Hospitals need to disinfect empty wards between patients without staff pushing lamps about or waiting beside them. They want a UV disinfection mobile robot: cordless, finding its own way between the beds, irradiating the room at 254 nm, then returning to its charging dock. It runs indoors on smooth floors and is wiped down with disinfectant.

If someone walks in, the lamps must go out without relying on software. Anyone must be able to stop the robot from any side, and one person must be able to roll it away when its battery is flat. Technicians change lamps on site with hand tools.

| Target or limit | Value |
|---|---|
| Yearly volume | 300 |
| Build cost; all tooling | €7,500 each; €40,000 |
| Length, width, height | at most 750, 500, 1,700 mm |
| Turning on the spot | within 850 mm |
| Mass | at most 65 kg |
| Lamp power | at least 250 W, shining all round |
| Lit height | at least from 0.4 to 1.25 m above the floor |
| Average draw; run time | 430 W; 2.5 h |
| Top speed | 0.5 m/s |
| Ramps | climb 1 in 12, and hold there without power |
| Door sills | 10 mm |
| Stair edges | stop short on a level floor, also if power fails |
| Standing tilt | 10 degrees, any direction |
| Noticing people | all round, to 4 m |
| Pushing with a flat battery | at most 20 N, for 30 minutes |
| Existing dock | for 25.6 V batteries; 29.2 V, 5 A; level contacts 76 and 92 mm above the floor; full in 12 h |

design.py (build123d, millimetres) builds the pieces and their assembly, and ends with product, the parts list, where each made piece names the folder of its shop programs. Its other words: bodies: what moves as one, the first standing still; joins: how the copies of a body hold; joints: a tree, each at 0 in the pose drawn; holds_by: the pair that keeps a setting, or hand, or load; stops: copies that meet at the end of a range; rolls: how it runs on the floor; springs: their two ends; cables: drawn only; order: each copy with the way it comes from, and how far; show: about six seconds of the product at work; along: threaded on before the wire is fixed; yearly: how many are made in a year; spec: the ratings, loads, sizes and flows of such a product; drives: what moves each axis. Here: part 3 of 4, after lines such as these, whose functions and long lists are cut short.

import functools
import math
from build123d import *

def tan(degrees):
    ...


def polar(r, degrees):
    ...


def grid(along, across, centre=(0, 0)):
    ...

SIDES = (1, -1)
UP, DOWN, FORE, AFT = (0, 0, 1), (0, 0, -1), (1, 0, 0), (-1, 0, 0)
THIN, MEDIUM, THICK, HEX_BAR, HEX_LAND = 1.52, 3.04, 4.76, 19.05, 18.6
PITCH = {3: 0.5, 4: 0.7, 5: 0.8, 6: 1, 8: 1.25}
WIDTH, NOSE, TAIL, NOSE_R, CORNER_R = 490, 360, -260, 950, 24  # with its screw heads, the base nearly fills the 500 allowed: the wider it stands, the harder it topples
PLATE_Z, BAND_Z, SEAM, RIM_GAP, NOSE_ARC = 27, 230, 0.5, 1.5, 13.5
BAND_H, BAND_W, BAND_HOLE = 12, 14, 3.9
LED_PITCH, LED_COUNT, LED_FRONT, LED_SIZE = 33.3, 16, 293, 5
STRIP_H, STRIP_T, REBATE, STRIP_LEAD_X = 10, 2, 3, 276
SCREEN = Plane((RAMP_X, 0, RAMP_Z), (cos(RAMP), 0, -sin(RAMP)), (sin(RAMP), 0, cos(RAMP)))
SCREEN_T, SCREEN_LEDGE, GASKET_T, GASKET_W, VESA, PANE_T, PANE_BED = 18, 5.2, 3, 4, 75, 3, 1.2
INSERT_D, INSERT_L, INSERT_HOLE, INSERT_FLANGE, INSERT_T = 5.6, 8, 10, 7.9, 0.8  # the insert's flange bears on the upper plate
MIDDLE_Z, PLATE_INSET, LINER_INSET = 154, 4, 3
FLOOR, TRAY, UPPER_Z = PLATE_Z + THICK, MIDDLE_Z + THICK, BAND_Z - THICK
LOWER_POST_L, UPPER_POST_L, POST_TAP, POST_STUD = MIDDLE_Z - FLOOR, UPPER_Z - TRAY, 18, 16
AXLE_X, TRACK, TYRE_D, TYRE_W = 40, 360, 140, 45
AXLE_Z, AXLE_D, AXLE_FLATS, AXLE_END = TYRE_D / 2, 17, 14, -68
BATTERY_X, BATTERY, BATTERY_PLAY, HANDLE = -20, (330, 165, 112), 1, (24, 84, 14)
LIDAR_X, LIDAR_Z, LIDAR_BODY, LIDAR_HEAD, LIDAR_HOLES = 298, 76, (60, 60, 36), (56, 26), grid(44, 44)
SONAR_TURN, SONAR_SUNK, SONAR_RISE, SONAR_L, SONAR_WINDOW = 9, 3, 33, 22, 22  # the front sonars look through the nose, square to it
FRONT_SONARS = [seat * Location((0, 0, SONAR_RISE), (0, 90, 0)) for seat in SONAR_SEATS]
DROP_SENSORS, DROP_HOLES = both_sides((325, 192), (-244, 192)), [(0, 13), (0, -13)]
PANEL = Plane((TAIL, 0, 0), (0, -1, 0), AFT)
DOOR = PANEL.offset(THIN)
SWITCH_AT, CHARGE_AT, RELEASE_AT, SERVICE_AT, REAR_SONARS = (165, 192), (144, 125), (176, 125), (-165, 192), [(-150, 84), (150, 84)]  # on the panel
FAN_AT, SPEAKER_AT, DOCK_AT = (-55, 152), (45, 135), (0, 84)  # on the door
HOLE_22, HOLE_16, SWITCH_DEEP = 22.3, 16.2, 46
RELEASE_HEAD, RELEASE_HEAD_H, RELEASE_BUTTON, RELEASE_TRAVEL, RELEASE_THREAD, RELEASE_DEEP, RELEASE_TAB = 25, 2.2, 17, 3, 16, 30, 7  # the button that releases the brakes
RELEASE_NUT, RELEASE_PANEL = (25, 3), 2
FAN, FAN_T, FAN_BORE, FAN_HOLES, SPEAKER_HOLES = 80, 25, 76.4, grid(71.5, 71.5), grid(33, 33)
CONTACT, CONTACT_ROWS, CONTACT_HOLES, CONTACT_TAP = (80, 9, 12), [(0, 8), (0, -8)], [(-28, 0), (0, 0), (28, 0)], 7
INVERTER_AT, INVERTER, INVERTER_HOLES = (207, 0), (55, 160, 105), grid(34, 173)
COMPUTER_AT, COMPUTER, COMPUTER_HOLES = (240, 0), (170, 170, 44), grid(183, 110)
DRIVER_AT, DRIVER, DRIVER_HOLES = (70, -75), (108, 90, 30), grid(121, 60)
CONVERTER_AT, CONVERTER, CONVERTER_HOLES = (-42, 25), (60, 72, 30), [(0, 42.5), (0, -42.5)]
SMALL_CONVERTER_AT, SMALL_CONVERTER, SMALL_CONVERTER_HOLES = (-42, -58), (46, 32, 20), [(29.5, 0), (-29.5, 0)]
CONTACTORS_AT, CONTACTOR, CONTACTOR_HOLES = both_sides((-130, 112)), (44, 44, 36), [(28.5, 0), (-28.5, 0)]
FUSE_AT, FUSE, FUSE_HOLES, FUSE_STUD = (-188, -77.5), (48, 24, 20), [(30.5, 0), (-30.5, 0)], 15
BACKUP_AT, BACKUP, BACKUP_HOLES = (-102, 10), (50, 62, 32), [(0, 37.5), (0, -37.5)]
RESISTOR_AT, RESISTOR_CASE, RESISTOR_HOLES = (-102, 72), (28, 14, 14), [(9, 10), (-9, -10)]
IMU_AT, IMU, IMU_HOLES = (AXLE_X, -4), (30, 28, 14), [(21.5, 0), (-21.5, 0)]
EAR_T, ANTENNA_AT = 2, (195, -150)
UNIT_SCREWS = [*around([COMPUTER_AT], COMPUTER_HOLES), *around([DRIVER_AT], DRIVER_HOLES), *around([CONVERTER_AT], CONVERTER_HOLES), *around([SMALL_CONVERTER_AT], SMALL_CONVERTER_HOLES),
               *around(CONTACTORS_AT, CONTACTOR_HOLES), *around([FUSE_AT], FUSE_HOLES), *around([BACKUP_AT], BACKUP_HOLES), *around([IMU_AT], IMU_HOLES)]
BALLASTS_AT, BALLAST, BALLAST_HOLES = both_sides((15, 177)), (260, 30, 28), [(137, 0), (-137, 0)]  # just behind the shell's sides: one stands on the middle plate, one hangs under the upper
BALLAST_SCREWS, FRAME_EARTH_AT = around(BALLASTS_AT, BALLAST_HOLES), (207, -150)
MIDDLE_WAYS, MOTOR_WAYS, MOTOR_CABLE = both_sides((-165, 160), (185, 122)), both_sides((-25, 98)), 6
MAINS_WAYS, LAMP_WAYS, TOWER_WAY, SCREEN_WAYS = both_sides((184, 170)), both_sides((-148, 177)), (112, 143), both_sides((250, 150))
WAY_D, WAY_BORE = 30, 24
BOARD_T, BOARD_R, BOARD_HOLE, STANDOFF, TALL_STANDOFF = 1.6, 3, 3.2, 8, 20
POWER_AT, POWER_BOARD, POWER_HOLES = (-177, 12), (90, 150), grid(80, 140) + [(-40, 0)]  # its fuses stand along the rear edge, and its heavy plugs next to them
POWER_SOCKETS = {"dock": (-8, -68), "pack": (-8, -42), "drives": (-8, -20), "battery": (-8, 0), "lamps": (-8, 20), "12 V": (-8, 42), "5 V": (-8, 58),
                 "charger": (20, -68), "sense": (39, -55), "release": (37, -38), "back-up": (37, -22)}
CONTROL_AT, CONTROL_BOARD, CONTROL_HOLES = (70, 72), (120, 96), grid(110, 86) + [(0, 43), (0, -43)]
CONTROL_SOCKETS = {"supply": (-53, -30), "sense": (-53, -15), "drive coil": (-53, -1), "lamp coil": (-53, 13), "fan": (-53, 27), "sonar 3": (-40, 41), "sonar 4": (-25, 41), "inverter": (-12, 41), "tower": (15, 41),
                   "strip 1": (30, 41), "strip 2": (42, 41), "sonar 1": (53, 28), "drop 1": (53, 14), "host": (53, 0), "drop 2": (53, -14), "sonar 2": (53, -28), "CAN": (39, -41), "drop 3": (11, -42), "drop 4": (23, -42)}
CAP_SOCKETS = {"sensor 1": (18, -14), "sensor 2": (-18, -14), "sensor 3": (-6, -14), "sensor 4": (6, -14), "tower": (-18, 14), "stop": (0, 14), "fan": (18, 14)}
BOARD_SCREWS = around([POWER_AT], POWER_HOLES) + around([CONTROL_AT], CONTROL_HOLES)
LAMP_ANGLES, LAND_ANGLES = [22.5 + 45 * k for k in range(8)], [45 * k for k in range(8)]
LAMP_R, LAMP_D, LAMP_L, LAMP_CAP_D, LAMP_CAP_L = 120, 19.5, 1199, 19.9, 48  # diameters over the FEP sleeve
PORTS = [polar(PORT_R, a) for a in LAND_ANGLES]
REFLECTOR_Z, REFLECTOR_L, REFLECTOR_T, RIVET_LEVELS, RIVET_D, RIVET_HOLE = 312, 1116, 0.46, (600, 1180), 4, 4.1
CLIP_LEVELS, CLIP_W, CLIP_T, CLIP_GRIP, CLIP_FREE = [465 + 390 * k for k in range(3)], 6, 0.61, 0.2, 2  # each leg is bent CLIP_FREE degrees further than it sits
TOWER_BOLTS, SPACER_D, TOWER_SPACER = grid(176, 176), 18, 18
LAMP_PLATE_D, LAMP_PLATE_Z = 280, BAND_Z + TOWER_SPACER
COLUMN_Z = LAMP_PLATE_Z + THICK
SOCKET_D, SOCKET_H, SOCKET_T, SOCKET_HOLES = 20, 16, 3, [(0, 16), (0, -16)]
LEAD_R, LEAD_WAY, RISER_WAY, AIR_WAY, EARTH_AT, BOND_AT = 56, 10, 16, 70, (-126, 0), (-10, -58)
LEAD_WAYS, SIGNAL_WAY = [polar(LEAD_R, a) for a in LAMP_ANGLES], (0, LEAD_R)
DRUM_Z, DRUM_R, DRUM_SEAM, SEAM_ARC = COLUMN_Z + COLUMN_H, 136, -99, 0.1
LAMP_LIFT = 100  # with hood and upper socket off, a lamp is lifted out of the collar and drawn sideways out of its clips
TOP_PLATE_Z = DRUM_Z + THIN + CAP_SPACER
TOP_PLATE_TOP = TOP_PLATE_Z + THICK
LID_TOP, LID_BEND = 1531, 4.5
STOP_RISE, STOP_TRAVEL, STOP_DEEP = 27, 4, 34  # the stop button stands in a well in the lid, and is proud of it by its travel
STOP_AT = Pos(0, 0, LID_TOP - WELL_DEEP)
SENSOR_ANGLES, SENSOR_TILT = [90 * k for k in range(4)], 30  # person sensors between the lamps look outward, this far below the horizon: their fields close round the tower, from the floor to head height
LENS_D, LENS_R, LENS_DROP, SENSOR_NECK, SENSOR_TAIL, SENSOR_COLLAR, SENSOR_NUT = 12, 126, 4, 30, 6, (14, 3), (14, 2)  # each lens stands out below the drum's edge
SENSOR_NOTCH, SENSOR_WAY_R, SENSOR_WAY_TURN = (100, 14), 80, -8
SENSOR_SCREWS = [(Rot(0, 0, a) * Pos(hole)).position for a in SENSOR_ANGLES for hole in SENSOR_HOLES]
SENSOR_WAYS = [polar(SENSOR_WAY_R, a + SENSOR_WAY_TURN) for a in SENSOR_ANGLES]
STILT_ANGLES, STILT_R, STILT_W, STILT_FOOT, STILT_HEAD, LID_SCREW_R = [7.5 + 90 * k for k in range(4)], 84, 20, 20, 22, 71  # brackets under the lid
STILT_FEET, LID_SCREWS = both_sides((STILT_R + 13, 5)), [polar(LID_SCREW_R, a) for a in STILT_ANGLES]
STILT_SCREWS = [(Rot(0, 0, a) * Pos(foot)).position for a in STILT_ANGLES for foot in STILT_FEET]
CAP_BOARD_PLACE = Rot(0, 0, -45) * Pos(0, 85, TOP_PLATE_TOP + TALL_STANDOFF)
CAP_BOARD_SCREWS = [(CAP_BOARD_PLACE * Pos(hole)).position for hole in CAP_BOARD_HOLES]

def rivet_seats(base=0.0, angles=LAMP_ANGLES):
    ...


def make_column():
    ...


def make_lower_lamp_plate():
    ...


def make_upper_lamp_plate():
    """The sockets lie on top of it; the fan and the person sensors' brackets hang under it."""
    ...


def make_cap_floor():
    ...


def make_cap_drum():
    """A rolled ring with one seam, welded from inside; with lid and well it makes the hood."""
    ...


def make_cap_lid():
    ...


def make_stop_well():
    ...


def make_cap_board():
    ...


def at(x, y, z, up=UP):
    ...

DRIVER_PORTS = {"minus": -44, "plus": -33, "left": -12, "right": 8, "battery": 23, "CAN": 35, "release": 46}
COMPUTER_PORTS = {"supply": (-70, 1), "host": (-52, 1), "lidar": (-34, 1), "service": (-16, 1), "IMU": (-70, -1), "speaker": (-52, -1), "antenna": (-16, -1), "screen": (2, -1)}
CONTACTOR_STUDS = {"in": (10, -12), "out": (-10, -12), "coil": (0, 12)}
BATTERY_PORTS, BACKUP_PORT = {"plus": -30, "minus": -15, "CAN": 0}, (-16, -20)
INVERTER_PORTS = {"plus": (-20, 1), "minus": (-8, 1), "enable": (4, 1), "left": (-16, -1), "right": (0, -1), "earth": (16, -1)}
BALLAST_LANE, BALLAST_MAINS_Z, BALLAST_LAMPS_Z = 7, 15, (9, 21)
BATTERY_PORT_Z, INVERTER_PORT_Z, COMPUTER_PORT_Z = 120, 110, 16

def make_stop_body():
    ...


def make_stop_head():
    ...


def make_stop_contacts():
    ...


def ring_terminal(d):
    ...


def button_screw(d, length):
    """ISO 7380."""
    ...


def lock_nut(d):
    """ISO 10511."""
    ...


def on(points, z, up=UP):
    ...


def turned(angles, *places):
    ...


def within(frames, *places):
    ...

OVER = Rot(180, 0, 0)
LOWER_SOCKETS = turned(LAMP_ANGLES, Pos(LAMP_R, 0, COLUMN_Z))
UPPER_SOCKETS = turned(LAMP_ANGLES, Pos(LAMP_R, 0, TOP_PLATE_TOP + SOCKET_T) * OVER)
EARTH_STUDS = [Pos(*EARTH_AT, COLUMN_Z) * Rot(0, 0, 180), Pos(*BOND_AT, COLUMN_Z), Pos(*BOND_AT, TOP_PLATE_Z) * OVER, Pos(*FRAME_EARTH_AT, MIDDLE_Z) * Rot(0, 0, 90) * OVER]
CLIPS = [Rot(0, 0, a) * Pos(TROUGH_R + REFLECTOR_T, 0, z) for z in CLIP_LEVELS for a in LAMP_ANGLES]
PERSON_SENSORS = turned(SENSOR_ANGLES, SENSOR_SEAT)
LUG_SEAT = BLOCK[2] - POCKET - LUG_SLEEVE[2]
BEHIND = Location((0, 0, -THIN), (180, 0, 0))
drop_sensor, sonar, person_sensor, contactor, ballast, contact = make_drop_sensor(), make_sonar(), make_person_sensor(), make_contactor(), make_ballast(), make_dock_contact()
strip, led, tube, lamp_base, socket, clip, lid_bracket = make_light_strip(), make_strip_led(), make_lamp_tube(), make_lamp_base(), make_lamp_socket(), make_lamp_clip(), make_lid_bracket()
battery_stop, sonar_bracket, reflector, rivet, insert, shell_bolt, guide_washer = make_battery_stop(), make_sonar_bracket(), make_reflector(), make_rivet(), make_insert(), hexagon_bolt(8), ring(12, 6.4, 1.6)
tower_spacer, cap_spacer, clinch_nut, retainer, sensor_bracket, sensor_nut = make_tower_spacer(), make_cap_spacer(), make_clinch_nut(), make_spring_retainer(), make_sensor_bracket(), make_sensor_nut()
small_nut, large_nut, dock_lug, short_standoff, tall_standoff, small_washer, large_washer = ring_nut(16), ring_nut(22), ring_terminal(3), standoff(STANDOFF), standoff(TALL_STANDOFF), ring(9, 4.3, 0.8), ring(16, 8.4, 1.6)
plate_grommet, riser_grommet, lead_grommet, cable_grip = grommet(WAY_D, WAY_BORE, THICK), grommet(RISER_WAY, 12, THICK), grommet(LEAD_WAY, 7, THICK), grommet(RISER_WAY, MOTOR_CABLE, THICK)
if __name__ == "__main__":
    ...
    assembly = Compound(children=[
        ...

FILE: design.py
        Pos(0, 0, LAMP_PLATE_Z) * make_lower_lamp_plate(),  # Lower lamp plate-1
        *[p * button_screw(8, 40) for p in on(TOWER_BOLTS, COLUMN_Z)],  # Tower bolt
        *[p * large_washer for p in on(TOWER_BOLTS, UPPER_Z, DOWN)],  # Tower washer
        *[p * lock_nut(8) for p in on(TOWER_BOLTS, UPPER_Z - 1.6, DOWN)],  # Tower nut
        *[p * lead_grommet for p in on(LEAD_WAYS, LAMP_PLATE_Z) + on(LEAD_WAYS + SENSOR_WAYS, TOP_PLATE_Z)],  # Lead grommet
        *[p * riser_grommet for p in on(MAINS_WAYS, MIDDLE_Z) + on([SIGNAL_WAY], LAMP_PLATE_Z) + on([SIGNAL_WAY], TOP_PLATE_Z)],  # Riser grommet
        *[p * ring_terminal(4) for p in EARTH_STUDS],  # Earth lug
        *[p * button_screw(4, 6) for p in within(EARTH_STUDS, Pos(0, 0, 0.8))],  # Earth screw
        *[p * socket for p in LOWER_SOCKETS + UPPER_SOCKETS],  # Lamp socket
        *[p * button_screw(3, 8) for p in within(LOWER_SOCKETS, *on(SOCKET_HOLES, SOCKET_T)) + within(UPPER_SOCKETS, *on(SOCKET_HOLES, 0, DOWN))],  # Socket screw
        Pos(0, 0, COLUMN_Z) * make_column(),  # Column-1
        *[p * button_screw(6, 16) for p in on(PORTS, LAMP_PLATE_Z, DOWN) + on(PORTS[::2], DRUM_Z + THIN)],  # Column screw
        *[p * reflector for p in turned(LAMP_ANGLES, Pos(0, 0, REFLECTOR_Z))],  # Reflector
        *[p * rivet for p in within(rivet_seats(), Pos(0, 0, REFLECTOR_T))],  # Reflector rivet
        *[p * clip for p in CLIPS],  # Lamp clip
        *[p * button_screw(3, 6) for p in within(CLIPS, at(CLIP_T, 0, 0, FORE))],  # Clip screw
        *[p * tube for p in within(LOWER_SOCKETS, Pos(0, 0, SOCKET_T + LAMP_CAP_L))],  # UV lamp
        *[p * lamp_base for p in within(LOWER_SOCKETS, Pos(0, 0, SOCKET_T), Pos(0, 0, SOCKET_T + LAMP_L) * OVER)],  # Tube end cap
        Pos(0, 0, DRUM_Z) * make_cap_floor(),  # Cap floor-1
        *[p * cap_spacer for p in on(PORTS[1::2], DRUM_Z + THIN)],  # Cap spacer
        Pos(0, 0, TOP_PLATE_Z) * make_upper_lamp_plate(),  # Upper lamp plate-1
        *[p * button_screw(6, 40) for p in on(PORTS[1::2], TOP_PLATE_TOP)],  # Cap screw
        *[p * button_screw(4, 30) for p in on(FAN_HOLES, TOP_PLATE_Z - FAN_T, DOWN)],  # Cap fan screw
        *[p * lid_bracket for p in turned(STILT_ANGLES, Pos(0, 0, TOP_PLATE_TOP))],  # Lid bracket
        *[p * button_screw(3, 6) for p in on(STILT_SCREWS, TOP_PLATE_TOP + THIN)],  # Foot screw
        *[p * sensor_bracket for p in turned(SENSOR_ANGLES, Pos(0, 0, TOP_PLATE_Z))],  # Sensor bracket
        *[p * person_sensor for p in PERSON_SENSORS],  # Person sensor
        *[p * sensor_nut for p in within(PERSON_SENSORS, BEHIND * Rot(0, 0, 90))],  # Sensor nut
        *[p * button_screw(3, 6) for p in on(SENSOR_SCREWS, TOP_PLATE_Z - THIN, DOWN)],  # Sensor screw
        *[p * tall_standoff for p in on(CAP_BOARD_SCREWS, TOP_PLATE_TOP)],  # Cap standoff

        CAP_BOARD_PLACE * make_cap_board(),  # Cap board-1
        Pos(0, 0, LID_TOP) * make_cap_lid(),  # Cap lid-1
        Location((0, 0, DRUM_Z), (0, 0, DRUM_SEAM)) * make_cap_drum(),  # Cap drum-1
        STOP_AT * make_stop_well(),  # Stop well-1
        STOP_AT * make_stop_body(),  # Emergency stop body-1
        STOP_AT * make_stop_head(),  # Emergency stop head-1
        STOP_AT * make_stop_contacts(),  # Emergency stop contacts-1
        *[p * button_screw(4, 6) for p in on(LID_SCREWS, LID_TOP)],  # Lid screw
    ])


# Cables

def cable(d, colour, *corners, starts_on="frame"):
    """A cable along straight runs between its corners, each turned at 3.4 diameters' radius."""
    points = [Vector(p) for p in corners]
    ways = [(b - a).normalized() for a, b in zip(points, points[1:])]
    through = [[starts_on, points[0], ways[0]]]
    for corner, come, go in zip(points[1:], ways, ways[1:]):
        reach = 3.4 * d * tan(come.get_angle(go) / 2)
        through += [["frame", p, way] for p, way in ((corner - come * reach, come), (corner + go * reach, go)) if (p - through[-1][1]).length > 1]
    through.append(["frame", points[-1], ways[-1]])
    return {"d": d, "finish": colour + " plastic", "through": [[body, [round(c, 2) for c in p], [round(c, 4) for c in way]] for body, p, way in through]}


def over(start, z, *rest):
    """Corners of a run that rises or falls from start to the height z, passes the places between, and goes straight up or down to the last."""
    return [start, *((*tuple(p)[:2], z) for p in (start, *rest)), rest[-1]]


def power(name, pole=0):
    """On the heavy plugs, plus is the rear pin."""
    return POWER_AT[0] + POWER_SOCKETS[name][0] - 3.6 * pole, POWER_AT[1] + POWER_SOCKETS[name][1], TRAY + STANDOFF + BOARD_T


def control(name):
    return CONTROL_AT[0] + CONTROL_SOCKETS[name][0], CONTROL_AT[1] + CONTROL_SOCKETS[name][1], TRAY + STANDOFF + BOARD_T


def cap(name):
    return tuple((CAP_BOARD_PLACE * Pos(*CAP_SOCKETS[name], BOARD_T)).position)


def driver(name):
    return DRIVER_AT[0] + DRIVER_PORTS[name], DRIVER_AT[1] + DRIVER[1] / 2 - 8, TRAY + DRIVER[2] - 1.5


def stud(k, name, aside=0):
    (x, y), (u, v) = CONTACTORS_AT[k], CONTACTOR_STUDS[name]
    return x + SIDES[k] * u + aside, y + SIDES[k] * v, TRAY + CONTACTOR[2] - 1.5


def top_of(place, size, u=0, v=0):
    return place[0] + u, place[1] + v, TRAY + size[2] - 1.5


def computer(name, z=None, out=16):
    """Corners of a cable's last turns, from the height z into a port in the computer's side."""
    u, side = COMPUTER_PORTS[name]
    x, y, port = COMPUTER_AT[0] + u, COMPUTER[1] / 2, TRAY + COMPUTER_PORT_Z
    return [(x, side * (y + out), z), (x, side * (y + out), port), (x, side * (y - 1.5), port)][z is None:]


def behind(place, deep, aside=0):
    """On the back of a part of the rear panel."""
    return PANEL.origin.X + deep, aside - place[0], place[1]


def rear_way(start, out, u, v, z, *rest):
    """Corners of a run that goes forward by out, up the middle plate's rear way on its side at u, v from the centre, and on at the height z."""
    x, y = MIDDLE_WAYS[0][0] + u, math.copysign(MIDDLE_WAYS[0][1] + v, start[1])
    return [start, (start[0] + out, *start[1:]), *over((x, y, start[2]), z, *rest)]


def door_loop(x, y, bottom, z, *rest):
    """Corners of a door lead's slack loop, which hangs at the right edge of the opening and rises to the height z."""
    return [(x, y + 35, bottom), *over((x, y, bottom), z, *rest)]


def battery_lead(name, out):
    """The first corners of a run from a socket in the battery's rear face; it rises through the middle plate's notch, beside the fuses."""
    return [(BATTERY_X - BATTERY[0] / 2 - x, BATTERY_PORTS[name], BATTERY_PORT_Z) for x in (-1.5, out)]


def switch_stud(side, up, out=0):
    x, y, z = behind(SWITCH_AT, THIN + SWITCH_DEEP + out, 12 * side)
    return x, y, z + up


def to_inverter(start, z, places, u, v, name):
    """Corners of a run at the height z, down the middle plate's front way at u, v from its centre, and into a port of the inverter."""
    x, y, port, side = MIDDLE_WAYS[2][0] + u, MIDDLE_WAYS[2][1] + v, INVERTER_AT[0] + INVERTER_PORTS[name][0], INVERTER[1] / 2
    return [*over(start, z, *places, (x, y, INVERTER_PORT_Z)), (port, side + 16, INVERTER_PORT_Z), (port, side - 1.5, INVERTER_PORT_Z)]


def from_inverter(name, out, up=0):
    """The first corners of a run from a port in the inverter's right side."""
    return [(INVERTER_AT[0] + INVERTER_PORTS[name][0], -INVERTER[1] / 2 - y, INVERTER_PORT_Z + up) for y in (-1.5, out)]


def lamp_leads(side):
    """From the rear ends of one side's two ballasts, up through the upper plate, to both sockets of that side's four lamps; the upper sockets' leads rise inside the column."""
    (x, y), end, leads = LAMP_WAYS[0], BALLASTS_AT[0][0] - BALLAST[0] / 2 + 1.5, []
    ports = [*(UPPER_Z - z for z in BALLAST_LAMPS_Z), *(TRAY + z for z in BALLAST_LAMPS_Z[::-1])]
    detour, gates = [(-45, 152), (70, 134), (130, 100)], (97, 121, 127, 146)
    for k, (a, z) in enumerate(zip(LAMP_ANGLES, ports)):
        riser, high, low, head, way = x + 5.4 - 3.6 * k, BAND_Z + 17 + 3.5 * k, COLUMN_Z - 13, TOP_PLATE_TOP + 14, polar(LEAD_R, a)
        lower = [*((*p, high) for p in detour * (k == 0)), (*polar(LAMP_R + 46, a), high), (*polar(LAMP_R + 24, a), low), (*polar(LAMP_R + SOCKET_D / 2, a), low)]
        upper = [(*polar(160, gates[k]), low), (*polar(135, gates[k]), low - 4.5), (*way, low - 4.5), (*way, head), (*polar(LAMP_R - SOCKET_D / 2, a), head)]
        for lane, top, rest in ((y + BALLAST_LANE, high, lower), (y - BALLAST_LANE, low, upper)):
            leads.append(cable(3, "white", *[(u, side * v, w) for u, v, w in [(end, lane, z), (riser, lane, z), (riser, lane, top), *rest]]))
    return leads


def mains_leads(side, *start):
    """Three cores from the inverter to one side's lower ballast, and looped on to the upper."""
    (x, y), end, low, high = MAINS_WAYS[0], BALLASTS_AT[0][0] + BALLAST[0] / 2 - 1.5, TRAY + BALLAST_MAINS_Z, UPPER_Z - BALLAST_MAINS_Z
    loop = side * (BALLASTS_AT[0][1] + BALLAST_LANE)
    return [cable(5, "brown", *start, (x, side * y, INVERTER_PORT_Z), (x, side * y, low), (end, side * y, low)),
            cable(5, "brown", (end, loop, low), (end + 24, loop, low), (end + 24, loop, high), (end, loop, high))]


def sensor_leads():
    leads = []
    for k, (a, seat, way, z) in enumerate(zip(SENSOR_ANGLES, PERSON_SENSORS, SENSOR_WAYS, (1496, 1496, 1500, 1492)), 1):
        tail = [(seat * Pos(0, 0, -SENSOR_TAIL - out)).position for out in (0, 5)]
        leads.append(cable(2.5, "grey", *tail, *over((*way, TOP_PLATE_Z - 9), z, polar(55, a + SENSOR_WAY_TURN), cap(f"sensor {k}"))))
    return leads


def motor_cable(side, name, z):
    """It leaves the hollow axle, and its two bends follow the suspension; the grommet in the middle plate grips it."""
    end, way = TRACK / 2 + AXLE_END, MOTOR_WAYS[0]
    return cable(MOTOR_CABLE, "black", (AXLE_X, side * end, AXLE_Z), (AXLE_X, side * (end - 24), AXLE_Z), (way[0], side * way[1], AXLE_Z), (way[0], side * way[1], z), (*driver(name)[:2], z), driver(name),
                 starts_on=name + " carrier")


def side_leads(side, k):
    """Front sonar, both drop sensors and the light strip of one side."""
    (x, y), way, band = MIDDLE_WAYS[2], SCREEN_WAYS[0], BAND_Z + BAND_H / 2
    sonar, front, rear = [(FRONT_SONARS[k - 1] * Pos(0, 0, -SONAR_L - out)).position for out in (0, 20, 60)], DROP_SENSORS[k - 1], DROP_SENSORS[k + 1]
    return [cable(3, "grey", *sonar[:2], (sonar[2].X, side * 132, 211), *[(*p, 211) for p in [(165, side * 132), (145, -100), (145, 44)][:2 * k - 1]], (*control(f"sonar {k}")[:2], 211), control(f"sonar {k}")),
            cable(3, "grey", (*front, FLOOR + 16), (*front, 88), *over((x - 7, side * (y - 3), 88), 207, *[(150, -95), (150, 58)][:2 * (k - 1)], control(f"drop {k}"))),
            cable(3, "grey", (*rear, FLOOR + 16), (*rear, 90), *over((MIDDLE_WAYS[0][0], side * (MIDDLE_WAYS[0][1] + 6), 90), 222, (-40, side * 60), control(f"drop {k + 2}"))),
            cable(2.5, "white", (STRIP_LEAD_X, side * (WIDTH / 2 - REBATE), band), (STRIP_LEAD_X, side * (WIDTH / 2 - BAND_W - 14), band), *over((way[0] + 4, side * (way[1] + 5), band), 219, *[(170, -60), (170, 125)][:2 * (k - 1)], control(f"strip {k}")))]


# Supply rails
#   25.6 V battery, 40 A fuse, main switch, power board; 6 mm2. The battery reports its charge to the driver's second CAN port.
#   Dock contacts and charge socket: 29.2 V 5 A, each through a diode, then a 7.5 A fuse and 4 mm2 to the battery side of the main switch. The controller senses both inlets, and holds the drives off on the charger's lead.
#   A 2.2 kohm bleeder on each inlet takes its diode's leakage: 1 mA lifts an empty inlet to 2.2 V, and a charger counts from 20 V.
#   25.6 V drives, 20 A fuse, Contactor-2, motor driver (2 x 10 A, 20 A peak); 4 mm2. One cable to each hub motor: phases, Hall sensors, encoder and brake.
#   Brake release, 25.6 V 0.6 A: from the battery side of the main switch through a 2 A fuse, or for an hour from the back-up pack, which the battery keeps charged; a diode behind each.
#   Its lit, latching button feeds the driver's release input, which passes it to both brakes and blocks the motors: the robot can be pushed when it is stopped, switched off or flat.
#   25.6 V lamps, 25 A fuse, Contactor-1, inverter; 4 mm2. 230 V 0.75 A with earth from each of its two outlets to one side's two ballasts; a plugged two-core lead from there to each lamp socket.
#   A 47 ohm resistor across Contactor-1 keeps the inverter's capacitors charged. The inverter's enable input is the second way to put the lamps out; each contactor's mirror contact reports a weld.
#   Earth: from the inverter to studs on the middle plate and the lower lamp plate, and by a lead of its own to the upper one; cap floor and hood are bonded at their masked screw seats.
#   12 V 10 A converter: computer, and the controller board, which feeds coils, fans, light strips, sonars, drop sensors and the cap board with its person sensors.
#   5 V 5 A converter: lidar and touch screen. Lidar, screen, inertial unit, speaker, antenna and service socket end at the computer; serial link to the controller, CAN to the driver.
#   The stop button's two contacts feed the two contactor coils, through cap board and tower cable: it cuts drives and lamps and applies the brakes, and the computer stays on. So does taking the hood off.
#   The four person sensors' contacts lie in one loop, which a person, a dead sensor or a broken lead opens: contactor and inverter then go off without software.
SCREEN_PORTS = [[tuple(SCREEN.from_local_coords((u, -90, -SCREEN_T - out))) for out in (0, 22)] for u in (5, -15)]
CABLES = [
    cable(5, "red", *battery_lead("plus", 18), (-203, FUSE_AT[1], BATTERY_PORT_Z), *over((-238, FUSE_AT[1], BATTERY_PORT_Z), 198, top_of(FUSE_AT, FUSE, -FUSE_STUD))),
    cable(5, "red", *over(top_of(FUSE_AT, FUSE, FUSE_STUD), SWITCH_AT[1] + 8, switch_stud(1, 8, 24))[:-1], switch_stud(1, 8)),
    cable(5, "red", switch_stud(-1, 8), switch_stud(-1, 8, 24), (power("battery", 1)[0], -135, 221), (*power("battery", 1)[:2], 221), power("battery", 1)),
    cable(5, "black", *battery_lead("minus", 24), *over((-233, -67, BATTERY_PORT_Z), 212, (-174, -66), (-174, -20), power("battery", -1))),
    cable(4, "red", switch_stud(1, -8), switch_stud(1, -8, 17), (-195, -100, 192), (-195, -48, 192), (*power("pack", 1)[:2], 192), power("pack", 1)),
    cable(3, "blue", *battery_lead("CAN", 44), (-236, -57, BATTERY_PORT_Z), (-236, -57, 199), (-200, -57, 199), (-165, -50, 199), (-95, -46, 199), (-10, -22, 217), (*driver("battery")[:2], 217), driver("battery")),
    cable(2.5, "white", *over(power("sense"), 205, (-61, 71), (-16, 74), control("sense"))),
    *[cable(2, colour, *over(Vector(power("back-up")) + Vector(0, v), 202, top_of(BACKUP_AT, BACKUP, BACKUP_PORT[0], BACKUP_PORT[1] + v))) for colour, v in (("red", -1.25), ("black", 1.25))],
    cable(2.5, "orange", *rear_way(behind(RELEASE_AT, RELEASE_DEEP + RELEASE_TAB, 5.5), 16, 7, -3, 213, (-156, -60), power("release"))),
    cable(2.5, "orange", *rear_way(behind(RELEASE_AT, RELEASE_DEEP + RELEASE_TAB), 16, -6, 4, 209, (-172, -138), (20, -125), driver("release"))),
    cable(4, "red", *over(power("drives", 1), 207, stud(1, "in"))),
    cable(4, "red", *over(stud(1, "out"), 207, driver("plus"))),
    cable(4, "black", *over(power("drives", -1), 201, driver("minus"))),
    cable(4, "red", *over(power("lamps", 1), 208, stud(0, "in"))),
    cable(4, "red", *to_inverter(stud(0, "out"), 207, [(-85, 115)], 2, -1, "plus")),
    cable(4, "black", *to_inverter(power("lamps", -1), 195, [(-55, 44), (-70, 130)], 2, 4, "minus")),
    cable(2.5, "white", *to_inverter(control("inverter"), 191, [(130, 135)], 2, 8, "enable")),
    *[cable(1.5, "red", (RESISTOR_AT[0] + side * RESISTOR_CASE[0] / 2, RESISTOR_AT[1], TRAY + 8), *over((RESISTOR_AT[0] + side * (RESISTOR_CASE[0] / 2 + 7), RESISTOR_AT[1], TRAY + 8), 200, stud(0, name, 3.2 * side)))
      for side, name in zip(SIDES, ("in", "out"))],
    cable(4, "red", *over(power("12 V"), 201, top_of(CONVERTER_AT, CONVERTER, -24, -11))),
    cable(3.5, "red", *over(power("5 V"), 212, top_of(SMALL_CONVERTER_AT, SMALL_CONVERTER, -15))),
    cable(3.5, "yellow", *over(top_of(CONVERTER_AT, CONVERTER, 24, 17), 199, control("supply"))),
    cable(4, "yellow", *over(top_of(CONVERTER_AT, CONVERTER, 24, -11), 202, (139, 14), (139, 101), computer("supply")[0]), computer("supply")[1]),
    cable(3, "orange", *over(top_of(SMALL_CONVERTER_AT, SMALL_CONVERTER, 15, -9), 196, (30, -128), (190, -124, 96)), (250, -105, 96), (250, -12, 96), (LIDAR_X - LIDAR_BODY[0] / 2, -12, 96)),
    cable(3, "orange", *over(top_of(SMALL_CONVERTER_AT, SMALL_CONVERTER, 2, -9), 192, (30, -133), (165, -133), (241, -149, 252)), *SCREEN_PORTS[1][::-1]),
    cable(4, "black", *SCREEN_PORTS[0], (254, -146, 250), (254, -146, TRAY + COMPUTER_PORT_Z), *computer("screen")),
    cable(3, "black", (LIDAR_X - LIDAR_BODY[0] / 2, 12, 96), (250, 12, 96), (250, 105, 96), *over((179, 116, 96), 203, computer("lidar")[0]), computer("lidar")[1]),
    cable(2.5, "black", (ANTENNA_AT[0] + 20, ANTENNA_AT[1], BAND_Z + 7), (247, -157, BAND_Z + 7), (247, -157, 216), *computer("antenna", 216)),
    cable(3, "black", *over(top_of(IMU_AT, IMU), 196, (141, -4), (141, -101), computer("IMU")[0]), computer("IMU")[1]),
    cable(3, "blue", *over(control("host"), 215, computer("host")[0]), computer("host")[1]),
    cable(3, "blue", *over(control("CAN"), 206, driver("CAN"))),
    motor_cable(1, "left", 214), motor_cable(-1, "right", 214), *side_leads(1, 1), *side_leads(-1, 2),
    cable(3, "green", *over(stud(1, "coil"), 208, (-110, -67), (-80, 35), (-44, 49), control("drive coil"))),
    cable(3, "green", *over(stud(0, "coil"), 203.5, (-60, 84), control("lamp coil"))),
    cable(2, "red", (TAIL + 12, -FAN_AT[0], FAN_AT[1] - FAN / 2), (TAIL + 12, -FAN_AT[0], 60), *door_loop(TAIL + 12, -92, 50, 216.5, (-170, -100), (-37, 87), control("fan"))),
    cable(3, "grey", *rear_way(behind(REAR_SONARS[0], SONAR_L), 16, 0, -6, 216, (-80, 128), (0, 128), control("sonar 3"))),
    cable(3, "grey", *rear_way(behind(REAR_SONARS[1], SONAR_L), 16, 0, -6, 219, (-64, 30), control("sonar 4"))),
    cable(4, "red", *rear_way(behind(CHARGE_AT, 12), 30, -6, -4, 188, (-162, -90), power("charger"))),
    *[cable(2.5, colour, *[(DOOR.origin.X - LUG_SEAT + 2.1, y, DOCK_AT[1] + v) for y in (12, -10)], *door_loop(x, y, bottom, z, (power("dock", v / 12)[0], y), power("dock", v / 12)))
      for colour, (_, v), (x, y, bottom, z) in zip(("red", "black"), CONTACT_ROWS, ((TAIL + 16, -96, 58, 186), (TAIL + 20, -100, 42, 182)))],
    cable(2.5, "white", (TAIL + 16, -SPEAKER_AT[0], SPEAKER_AT[1] - 15), *door_loop(TAIL + 8, -88, 66, 204, (-170, -106), (-140, -134), (-85, -134), (150, -104), computer("speaker")[0]), computer("speaker")[1]),
    cable(4, "blue", behind(SERVICE_AT, 28), behind(SERVICE_AT, 46), (-185, 134, 211), (110, 134, 215), (165, 108, 215), *computer("service", 215)),
    *mains_leads(1, *from_inverter("left", 18), (156, -98, INVERTER_PORT_Z), (156, 138, INVERTER_PORT_Z)), *mains_leads(-1, *from_inverter("right", 68)),
    cable(2.5, "green", *from_inverter("earth", 18, -2), *[(FRAME_EARTH_AT[0], FRAME_EARTH_AT[1] + v, MIDDLE_Z - 2.1) for v in (30, 16)]),
    cable(2.5, "green", *from_inverter("earth", 10, 2), (190, -100, 140), (150, -108, 140), (-110, -108, 140), (-161, -168, 140), (-161, -168, 185), (-157, -177, 210), (-157, -177, 262), (-175, -120, 262),
          (-175, 0, COLUMN_Z + 2.1), (EARTH_AT[0] - 16, 0, COLUMN_Z + 2.1)),
    cable(2.5, "green", *[(BOND_AT[0] + u, BOND_AT[1], z) for u, z in ((16, COLUMN_Z + 2.1), (25, COLUMN_Z + 2.1), (25, TOP_PLATE_Z - 2.1), (16, TOP_PLATE_Z - 2.1))]),
    cable(4, "grey", *over(control("tower"), 204, (*TOWER_WAY, BAND_Z + 9)), (90, 165, BAND_Z + 9), (70, 165, BAND_Z + 9)),
    cable(4, "grey", (28, 165, BAND_Z + 9), (0, 165, BAND_Z + 9), *over((*SIGNAL_WAY, BAND_Z + 9), TOP_PLATE_TOP + 48, cap("tower"))),
    cable(2, "red", (4, FAN / 2, TOP_PLATE_Z - 14), *over((4, SIGNAL_WAY[1], TOP_PLATE_Z - 14), TOP_PLATE_TOP + 32, cap("fan"))),
    cable(3, "yellow", *over((0, 0, STOP_AT.position.Z - STOP_DEEP), TOP_PLATE_TOP + 6, (-30, -20, TOP_PLATE_TOP + 48)), (-65, 0, TOP_PLATE_TOP + 56), (-30, 55, TOP_PLATE_TOP + 56), (*cap("stop")[:2], TOP_PLATE_TOP + 56), cap("stop")),  # with slack to lift the hood
    *lamp_leads(1), *lamp_leads(-1), *sensor_leads(),
]


# Entries of the product

def copies(name, first, last=None):
    """Copies 1 to first, or first to last."""
    return [f"{name}-{k}" for k in (range(first, last + 1) if last else range(1, first + 1))]


def put(names, way=UP, travel=None):
    return {"put": [names] if isinstance(names, str) else names, "from": list(way), **({"travel": travel} if travel else {"travel": 60})}


def group(name, steps, way=UP, travel=None):
    return [{"group": name, "steps": steps}, put("@" + name, way, travel)]


def made(name, material, finish, **more):
    return name, {"folder": name.lower().replace(" ", "_"), "material": material, "finish": finish, **more}


def bought(name, unit, material, finish, grams, **more):
    return name, {"bought": unit, "material": material, "finish": finish, "grams": grams, **more}


def thread(male, d, start, end, pitch=None, places=((0, 0),)):
    return [{"male": male, "d": d, "pitch": pitch or PITCH[d], "from": [x, y, start], "to": [x, y, end]} for x, y in places]


ALUMINIUM, BENDING, MIRROR, STEEL, SHEET_STEEL = "aluminium 6061-T6", "aluminium 5052-H32", "aluminium 1050-H14", "mild steel S235", "steel DC01"
HUB_MOTOR = "brushless hub motor 5.5 inch, 24 V 150 W, 3 N m, direct drive, with Hall sensors, 1024-line encoder and spring-applied brake 3 N m, 24 V 7 W"
CASTOR = "swivel castor, top plate 60 x 60, 50 x 20 rubber, 40 kg"
STOP = "emergency stop button 16 mm, 30 mm head, twist release, 2 NC"
LAMP, STRIP, DISPLAY, AXIAL_FAN = "UV-C lamp T6 G13, 254 nm, 36 W, 19 x 1199, in a 0.25 mm FEP sleeve sealed over both caps", "LED strip 12 V 4 W, blue, 30 LEDs a metre, backed with foam tape", "touch screen 10.1 inch, 5 V 5 W, VESA 75", "axial fan 80 mm square, 25 deep, 12 V 2 W, 60 m3/h"
PUSH_BUTTON, SIGNAL_CONNECTOR = "panel push button 22 mm, latching, flush, 5 A, lit 24 V", "latching connector, 6 poles, 50 V 5 A, keyed"
SCREWS = {"M3x6": ["Lidar", "Drop sensor", "Board", "Plug", "Clip", "Foot", "Sensor", "Resistor"], "M3x8": ["Speaker", "Socket"], "M3x16": ["Band"], "M3x25": ["Contact"],
          "M4x6": ["Liner", "Unit", "Screen", "Earth", "Panel", "Door", "Lid", "Sonar", "Ballast"], "M4x10": ["Stand", "Block"], "M4x12": ["Deck"], "M4x30": ["Cap fan"], "M4x35": ["Rear fan"],
          "M5x8": ["Castor", "Strap", "Battery", "Floor"], "M5x10": ["Bracket"], "M6x16": ["Guide", "Column"], "M6x25": ["Axle"], "M6x40": ["Cap"], "M8x20": ["Post"]}
SIDE_NAMES = ("left", "right")


def hub_fixed(k):
    return [f"Hub motor {n}-{k}" for n in ("axle", "stator", "winding", "encoder", "brake")] + copies("Hub bearing inner ring", 2 * k - 1, 2 * k)


def hub_turning(k):
    return [f"Tyre-{k}"] + [f"Hub motor {n}-{k}" for n in ("rim", "rotor", "cover", "code ring", "seal", "brake lining")] + copies("Hub bearing outer ring", 2 * k - 1, 2 * k)


def pair(name, k, upper=False):
    """The two copies on the guide posts of side k: the lower ones, or the upper."""
    return copies(name, 2 * k - 1 + 4 * upper, 2 * k + 4 * upper)


def radial(a):
    return *polar(1, a), 0


ORDER = [
    put("Bottom plate-1"), put(copies("Lower post", 6)), put(copies("Post screw", 6), DOWN), put(copies("Guide post", 4)), put(copies("Guide washer", 4), DOWN), put(copies("Guide screw", 4), DOWN), put(copies("Bump washer", 4), UP, 130),
    *[step for k in range(1, 5) for step in group(f"castor {k}", [put(f"Castor bracket-{k}"), put([f"Castor {n}-{k}" for n in ("plate", "fork", "wheel")], DOWN), put(copies("Castor screw", 4 * k - 3, 4 * k), DOWN)], UP, 130)],
    put(copies("Bracket screw", 16)),
    *[step for k, side in enumerate(SIDE_NAMES, 1) for step in group(f"{side} drive", [put(f"Wheel carrier-{k}"), put(pair("Guide bush", k), DOWN), put(pair("Guide bush", k, True)), put(hub_fixed(k) + hub_turning(k), DOWN, 110),
                                                                                      put(f"Axle cap-{k}", DOWN), put(pair("Axle screw", k), DOWN)], UP, 170)],
    put(copies("Bump washer", 5, 8), UP, 70), put(copies("Suspension spring", 4), UP, 70), put(copies("Stop sleeve", 4)), put(copies("Spring retainer", 4), AFT, 25),  # each sleeve is held down by hand, with 35 N, while its retainer is pushed in
    put(copies("Battery strap", 2), UP, 130), put(copies("Strap screw", 4)), *group("front stop", [put("Battery stop-1"), put("Battery pad-1", AFT)]), put(copies("Battery screw", 2)),
    put("Battery-1", AFT, 420), *group("rear stop", [put("Battery stop-2"), put("Battery pad-2", FORE)], AFT, 80), put(copies("Battery screw", 3, 4)),
    put("Inverter-1", UP, 130), *group("lidar", [put("Lidar bracket-1"), put("Lidar-1"), put(copies("Lidar screw", 4), DOWN)], UP, 130),
    put(copies("Floor screw", 8), UP, 200), put(copies("Drop sensor", 4)), put(copies("Drop sensor screw", 8)),
    *group("middle deck", [
        put("Middle plate-1"), put(copies("Plate grommet", 4) + copies("Motor cable grommet", 2) + copies("Riser grommet", 2)), put("Earth lug-4", DOWN), put("Earth screw-4", DOWN),
        put("Slot liner-1", DOWN), put(copies("Liner screw", 4), DOWN), put(copies("Sonar bracket", 2)), put(copies("Sonar screw", 4)),
        *[step for k, side in enumerate(SIDES, 1) for step in (put(f"Sonar-{k}", radial(side * SONAR_TURN)), put(f"Small ring nut-{k}", radial(side * SONAR_TURN + 180), 30))],
        put(["Computer-1", "Motor driver-1", "Converter-1", "Small converter-1", "Contactor-1", "Contactor-2", "Main fuse-1", "Back-up pack-1", "Inertial unit-1", "Precharge resistor-1", *copies("Ballast", 2)]),
        put(copies("Unit screw", len(UNIT_SCREWS)) + copies("Resistor screw", 2) + copies("Ballast screw", 4)),
        put(copies("Board standoff", len(BOARD_SCREWS))), put(["Power board-1", "Controller board-1"]), put(copies("Board screw", len(BOARD_SCREWS)))], UP, 130),
    put(copies("Guide washer", 5, 8)), put(copies("Guide screw", 5, 8)), put(copies("Upper post", 6)),
    *group("upper deck", [
        put("Upper plate-1"), put(copies("Plate grommet", 5, 9)), put(copies("Ballast", 3, 4), DOWN), put(copies("Ballast screw", 5, 8), DOWN), put(copies("Tower spacer", 4)),
        *group("tower", [
            put("Lower lamp plate-1"), put([*copies("Lead grommet", 8), "Riser grommet-3"]), put(copies("Lamp socket", 8) + copies("Earth lug", 2)), put(copies("Socket screw", 16) + copies("Earth screw", 2)),
            put("Column-1"), put(copies("Column screw", 8), DOWN)]),
        put(copies("Tower bolt", 4)), put(copies("Tower washer", 4), DOWN), put(copies("Tower nut", 4), DOWN),
        put(["Signal socket-1", "Signal plug-1"]), put(copies("Plug screw", 2)), put("Antenna-1"), put(copies("Light band", 2)), put(copies("Band screw", 8)),
        *group("screen", [put("Screen stand-1"), put(copies("Clinch nut", 9, 12)), put(["Touch screen-1", "Touch screen bed-1", "Touch screen glass-1"], SCREEN.z_dir), put("Screen gasket-1", SCREEN.z_dir),
                          put(copies("Screen screw", 4), -SCREEN.z_dir, 120)]),
        put(copies("Stand screw", 4), DOWN)]),
    put(copies("Post screw", 7, 12)),
    *[put([f"Light strip-{k}", *copies("Strip LED", (k - 1) * LED_COUNT + 1, k * LED_COUNT)], (0, side, 0)) for k, side in enumerate(SIDES, 1)],
    *group("deck", [put("Deck-1"), put(copies("Deck boss", 6), DOWN), put(copies("Deck insert", 6), DOWN)], UP, 1250), put(copies("Deck screw", 6), DOWN, 230), put("Collar seal-1", UP, 1150),
    *[{"put": [f"Reflector-{k}"], "path": [[0, 0, 8], [*polar(60, a), 0]]} for k, a in enumerate(LAMP_ANGLES, 1)],  # its lower end slips under the seal's lip
    *[put(pair("Reflector rivet", k), Plane(seat).z_dir, 30) for k, seat in enumerate(rivet_seats()[::2], 1)],
    *[put(copies(name, len(CLIPS))[k::8], radial(a)) for k, a in enumerate(LAMP_ANGLES) for name in ("Lamp clip", "Clip screw")],
    put("Cap floor-1"), put(copies("Column screw", 9, 12)), put(copies("Cap spacer", 4)),
    *group("lamp head", [
        put("Upper lamp plate-1"), put([*copies("Lead grommet", 9, 20), "Riser grommet-4"]), put("Earth lug-3", DOWN), put("Earth screw-3", DOWN), put(["Fan frame-2", "Fan rotor-2"], DOWN), put(copies("Cap fan screw", 4), DOWN),
        *[step for k, seat in enumerate(PERSON_SENSORS, 1) for step in group(f"sensor {k}", [put(f"Sensor bracket-{k}"), put(f"Person sensor-{k}", Plane(seat).z_dir), put(f"Sensor nut-{k}", -Plane(seat).z_dir)], DOWN)],
        put(copies("Sensor screw", 8), DOWN),
        *[step for k in range(1, 5) for step in group(f"lid post {k}", [put(f"Lid bracket-{k}"), put(f"Clinch nut-{4 + k}", DOWN, 90)])], put(copies("Foot screw", 8)), put(copies("Cap standoff", 2))]),
    put(copies("Cap screw", 4)), put("Cap board-1"), put(copies("Board screw", len(BOARD_SCREWS) + 1, len(BOARD_SCREWS) + 2)),
    *[{"put": [f"UV lamp-{k}", *pair("Tube end cap", k)], "path": [[0, 0, LAMP_LIFT], [*polar(300, a), 0]]} for k, a in enumerate(LAMP_ANGLES, 1)],
    put(copies("Lamp socket", 9, 16)), put(copies("Socket screw", 17, 32)),
    *group("hood", [*group("hood shell", [put("Cap lid-1"), put("Stop well-1", DOWN), put("Cap drum-1", DOWN)]),
                    put(["Emergency stop body-1", "Emergency stop head-1"]), put("Small ring nut-6", DOWN, 90), put("Emergency stop contacts-1", DOWN, 90)], UP, 110), put(copies("Lid screw", 4)),
    *group("rear panel", [
        put("Rear panel-1"), *[put(pair("Clinch nut", k), (0, -side, 0)) for k, side in enumerate(SIDES, 1)], put(copies("Clinch nut", 13, 16), FORE),
        put(["Brake release body-1", "Brake release button-1"], AFT), put("Brake release nut-1", FORE),
        put(["Sonar-3", "Sonar-4", "Charge socket-1", "Service socket-1"], AFT), put([*copies("Small ring nut", 3, 5), "Large ring nut-1"], FORE), put("Main switch-1", FORE), put("Large ring nut-2", AFT)], AFT, 80),
    put("Lower shell-1", FORE, 600), put(copies("Shell washer", 6), DOWN, 10), put(copies("Shell bolt", 6), DOWN, 12), *[put(pair("Panel screw", k), (0, side, 0)) for k, side in enumerate(SIDES, 1)],
    *group("door", [
        put("Service door-1"), put("Contact block-1", AFT), put(copies("Block screw", 2), FORE), put(copies("Dock contact", 2), AFT), put(copies("Lug sleeve", 2), FORE), put(copies("Dock lug", 2), FORE), put(copies("Contact screw", 6), FORE),
        put("Speaker-1", FORE), put(["Fan frame-1", "Fan rotor-1"], FORE), put(copies("Speaker screw", 4) + copies("Rear fan screw", 4), AFT), put(copies("Speaker nut", 4) + copies("Fan nut", 4), FORE)], AFT),
    put(copies("Door screw", 4), AFT), put("Dust screen-1", AFT),
]

product = {
    "name": "UV disinfection mobile robot",
    "yearly": 300,
    "pieces": dict([
        made("Lower shell", BENDING, "#3d4658 paint"), made("Deck", "ABS", "#e9e9f2 paint"), made("Collar seal", "rubber EPDM", "#e9e9f2 plastic"), made("Light band", "acrylic", "#2438f0 plastic"),
        *[made(name, BENDING, "#767c8e paint") for name in ("Cap drum", "Cap lid", "Stop well", "Cap floor")],
        made("Column", "aluminium 6063-T6", "aluminium"), made("Reflector", MIRROR, "polished aluminium"),
        made("Bottom plate", STEEL, "black paint"), made("Middle plate", ALUMINIUM, "aluminium"), made("Upper plate", ALUMINIUM, "aluminium"),
        made("Lower post", ALUMINIUM, "aluminium", threads=thread(False, 8, LOWER_POST_L, LOWER_POST_L - POST_TAP)),
        made("Upper post", ALUMINIUM, "aluminium", threads=thread(True, 8, -POST_STUD, -2 * PITCH[8])), made("Deck boss", "ABS", "white plastic"),
        made("Castor bracket", STEEL, "zinc steel"), made("Battery stop", STEEL, "zinc steel"), made("Battery strap", SHEET_STEEL, "zinc steel"), made("Battery pad", "foam", "black foam"),
        made("Lidar bracket", BENDING, "aluminium"), made("Slot liner", BENDING, "#2c3240 paint"), made("Sonar bracket", BENDING, "aluminium"), made("Sensor bracket", BENDING, "aluminium"),
        made("Rear panel", SHEET_STEEL, "#3d4658 paint"), made("Service door", SHEET_STEEL, "#3d4658 paint"),
        made("Contact block", "acetal (POM)", "black plastic"), made("Dock contact", "brass C360", "nickel"), made("Screen stand", BENDING, "aluminium"), made("Screen gasket", "foam", "black foam"),
        made("Guide post", "stainless steel 303", "stainless steel"), made("Wheel carrier", ALUMINIUM, "aluminium"), made("Axle cap", ALUMINIUM, "aluminium"),
        made("Suspension spring", "spring steel", "zinc steel"), made("Stop sleeve", "acetal (POM)", "white plastic"), made("Bump washer", "rubber NR", "black rubber"),
        made("Lower lamp plate", ALUMINIUM, "aluminium"), made("Upper lamp plate", ALUMINIUM, "aluminium"), made("Tower spacer", ALUMINIUM, "aluminium"), made("Cap spacer", ALUMINIUM, "aluminium"),
        made("Lamp clip", "stainless spring steel 301", "stainless steel", flexible=True), made("Lid bracket", BENDING, "aluminium"),
        made("Power board", "FR4", "green"), made("Controller board", "FR4", "green"), made("Cap board", "FR4", "green"),
        bought("Hub motor axle", HUB_MOTOR, "steel", "steel", 150), bought("Hub motor stator", HUB_MOTOR, "electrical steel", "steel", 640), bought("Hub motor winding", HUB_MOTOR, "copper", "copper", 370),
        bought("Hub motor encoder", HUB_MOTOR, "FR4", "green", 10), bought("Hub motor code ring", HUB_MOTOR, "ferrite", "black", 20), bought("Hub motor rotor", HUB_MOTOR, "neodymium magnets", "nickel", 150),
        bought("Hub motor rim", HUB_MOTOR, "aluminium, with a steel yoke", "black paint", 600), bought("Hub motor cover", HUB_MOTOR, "aluminium", "black paint", 115), bought("Hub motor seal", HUB_MOTOR, "rubber", "black rubber", 3),
        bought("Hub motor brake", HUB_MOTOR, "steel and copper", "steel", 200), bought("Hub motor brake lining", HUB_MOTOR, "friction lining", "brown", 3),
        bought("Hub bearing inner ring", HUB_MOTOR, "bearing steel", "steel", 17), bought("Hub bearing outer ring", HUB_MOTOR, "bearing steel", "steel", 22), bought("Tyre", HUB_MOTOR, "rubber", "black rubber", 250),
        bought("Castor plate", CASTOR, "zinc steel", "zinc steel", 86), bought("Castor fork", CASTOR, "zinc steel", "zinc steel", 93), bought("Castor wheel", CASTOR, "rubber", "grey", 33),
        bought("Guide bush", "flanged plain bush 12 x 14 x 12, flange 20, plastic", "filled pa6 with solid lubricant", "dark grey plastic", 0.94),
        bought("Battery", "LiFePO4 battery 25.6 V 50 Ah, with protection board, thermistor and CAN gauge", "lithium cells in a plastic case", "blue plastic", 11500),
        bought("Back-up pack", "LiFePO4 battery 25.6 V 0.6 Ah, with protection board, thermistor and 2 A fuse", "lithium cells in a plastic case", "blue plastic", 190),
        bought("Inverter", "sine inverter 24 V to 230 V, 600 W, two outlets, with overload and earth-leakage trip and 12 V enable input", "aluminium", "aluminium", 1400),
        bought("Computer", "fanless navigation computer 12 V 20 W, with wireless and audio amplifier", "aluminium", "dark grey paint", 1300),
        bought("Motor driver", "two-channel brushless servo driver 24 V, 2 x 10 A, 20 A peak, speed limit, two brake outputs with a release input, two CAN ports", "aluminium", "black paint", 430),
        bought("Converter", "DC converter 24 V to 12 V 10 A", "aluminium", "aluminium", 260), bought("Small converter", "DC converter 24 V to 5 V 5 A", "aluminium", "aluminium", 60),
        bought("Contactor", "DC contactor 48 V 50 A, coil 12 V 2 W, with mirror contact", "pbt", "black plastic", 130), bought("Precharge resistor", "wirewound resistor 47 ohm 25 W, in a case", "aluminium", "gold", 14),
        bought("Main fuse", "fuse holder with bolt-down fuse 32 V 40 A", "pa6", "black plastic", 45),
        bought("Inertial unit", "nine-axis inertial sensor, USB", "aluminium", "orange paint", 25), bought("Antenna", "self-adhesive dual-band antenna", "abs", "black plastic", 20),

        bought("Lidar", "2D lidar scanner 905 nm, 270 degrees, 20 m, 5 V 2 W", "pc", "black plastic", 190, threads=thread(False, 3, 0, 7, places=LIDAR_HOLES)),
        bought("Sonar", "ultrasonic sensor M16, 5 V", "pbt", "#3d4658 paint", 10, threads=thread(True, 16, -SONAR_L, 0, 1)),
        bought("Drop sensor", "infrared drop sensor 5 V", "abs", "black plastic", 6),
        bought("Person sensor", "passive infrared sensor M12, 5 V, 5 m, 110 degrees, with silicon lens and a contact that is closed only while it is powered and sees nobody", "aluminium", "#767c8e paint", 10,
               threads=thread(True, LENS_D, -SENSOR_TAIL, 0, 1)),
        bought("Sensor nut", "thin panel nut M12x1, hexagon 14, 2 thick, brass", "brass", "nickel", 1.1, threads=thread(False, LENS_D, 0, SENSOR_NUT[1], 1)),
        bought("Touch screen", DISPLAY, "aluminium", "black", 620, threads=thread(False, 4, -SCREEN_T, 8 - SCREEN_T, places=grid(VESA, VESA))), bought("Touch screen glass", DISPLAY, "glass", "#4c5068 paint", 210),
        bought("Touch screen bed", DISPLAY, "foam", "black foam", 4),
        bought("Light strip", STRIP, "polyimide and copper", "#2438f0 plastic", 14), bought("Strip LED", STRIP, "epoxy on tinned copper", "white", 0.1),
        bought("UV lamp", LAMP, "quartz glass, in an FEP sleeve", "#f4f4ff plastic", 176), bought("Tube end cap", LAMP, "ceramic", "#5a6690 paint", 16),
        bought("Lamp socket", "push-in lamp socket G13, 250 V 2 A", "ceramic", "white", 16), bought("Ballast", "electronic ballast 230 V, 2 x 36 W, with plug-in terminals", "steel", "white paint", 260),
        bought("Signal socket", SIGNAL_CONNECTOR, "pa6", "grey plastic", 10), bought("Signal plug", SIGNAL_CONNECTOR, "pa6", "grey plastic", 10),
        bought("Fan frame", AXIAL_FAN, "pbt, glass-filled", "black plastic", 44), bought("Fan rotor", AXIAL_FAN, "pbt, glass-filled", "dark grey plastic", 30),
        bought("Dust screen", "fan filter mesh 92 mm, on a rim of magnet strip", "ferrite magnet strip and pvc", "black plastic", 20), bought("Speaker", "loudspeaker 40 mm square, 20 deep, 8 ohm, 3 W", "steel", "black", 45),
        bought("Emergency stop body", STOP, "pa6", "yellow plastic", 5, threads=thread(True, 16, -9.5, 0, 1)), bought("Emergency stop head", STOP, "pa6", "red plastic", 6), bought("Emergency stop contacts", STOP, "pa6", "grey plastic", 5),
        bought("Main switch", "rotary battery switch 48 V 63 A, 22 mm", "pa6", "black plastic", 90, threads=thread(True, 22, 12 - THIN, -THIN, 1.5)),
        bought("Brake release body", PUSH_BUTTON, "stainless steel 304", "stainless steel", 28.8, threads=thread(True, 22, 0, -RELEASE_THREAD, 1)),
        bought("Brake release button", PUSH_BUTTON, "stainless steel 304", "stainless steel", 4.8), bought("Brake release nut", PUSH_BUTTON, "nickel brass", "nickel", 5, threads=thread(False, 22, -RELEASE_PANEL, -RELEASE_PANEL - RELEASE_NUT[1], 1)),
        bought("Charge socket", "round charging socket M16, 2 pins, 48 V 10 A", "zinc", "nickel", 12, threads=thread(True, 16, -12, 0, 1)),
        bought("Service socket", "RJ45 panel socket, 22 mm", "pa6", "black plastic", 14, threads=thread(True, 22, -28, 0, 1.5)),
        bought("Small ring nut", "knurled panel ring M16 x 1", "pa6", "grey plastic", 2, threads=thread(False, 16, 0, 5, 1)), bought("Large ring nut", "knurled panel ring M22 x 1.5", "pa6", "grey plastic", 3, threads=thread(False, 22, 0, 5, 1.5)),
        bought("Lug sleeve", "brass spacer sleeve 3.2 x 6 x 20", "brass", "nickel", 3.4), bought("Dock lug", "ring terminal M3", "copper", "tin", 1), bought("Earth lug", "ring terminal M4", "copper", "tin", 1),
        bought("Reflector rivet", "blind rivet 4 x 6, dome, aluminium, grip 1 to 3", "aluminium AlMg3.5", "aluminium", 0.58, set=True),
        bought("Deck insert", "flanged knurled heat-set insert M4 x 8", "brass", "brass", 1, threads=thread(False, 4, 0, INSERT_L)),
        *[bought(name, f"{kind} rubber grommet, hole {hole}, plate 5 thick", "rubber", "black rubber", grams) for name, kind, hole, grams in (
            ("Plate grommet", "push-in", WAY_D, 4), ("Riser grommet", "push-in", RISER_WAY, 1.5), ("Lead grommet", "push-in", LEAD_WAY, 0.8), ("Motor cable grommet", "split strain-relief", RISER_WAY, 2.2))],
        *[bought(name, f"brass board standoff M3, {h} high, with a 6 mm stud", "brass", "brass", 0.22 * h, threads=thread(True, 3, -6, 0) + thread(False, 3, h, h - 6))
          for name, h in (("Board standoff", STANDOFF), ("Cap standoff", TALL_STANDOFF))],
        *[(f"{name} screw", {"bought": f"ISO7380 {size} with nylon patch"}) for size, names in SCREWS.items() for name in names],
        *[(name, {"bought": size}) for name, size in (("Tower bolt", "ISO7380 M8x40"), ("Tower nut", "ISO7040 M8"), ("Tower washer", "ISO7089 M8"), ("Spring retainer", "DIN6799 10"), ("Fan nut", "ISO10511 M4"),
                                                      ("Speaker nut", "ISO10511 M3"), ("Shell bolt", "ISO4017 M4x8 with nylon patch"), ("Shell washer", "ISO7089 M4"), ("Guide washer", "ISO7089 M6"), ("Clinch nut", "CLINCH M4"))],
    ]),
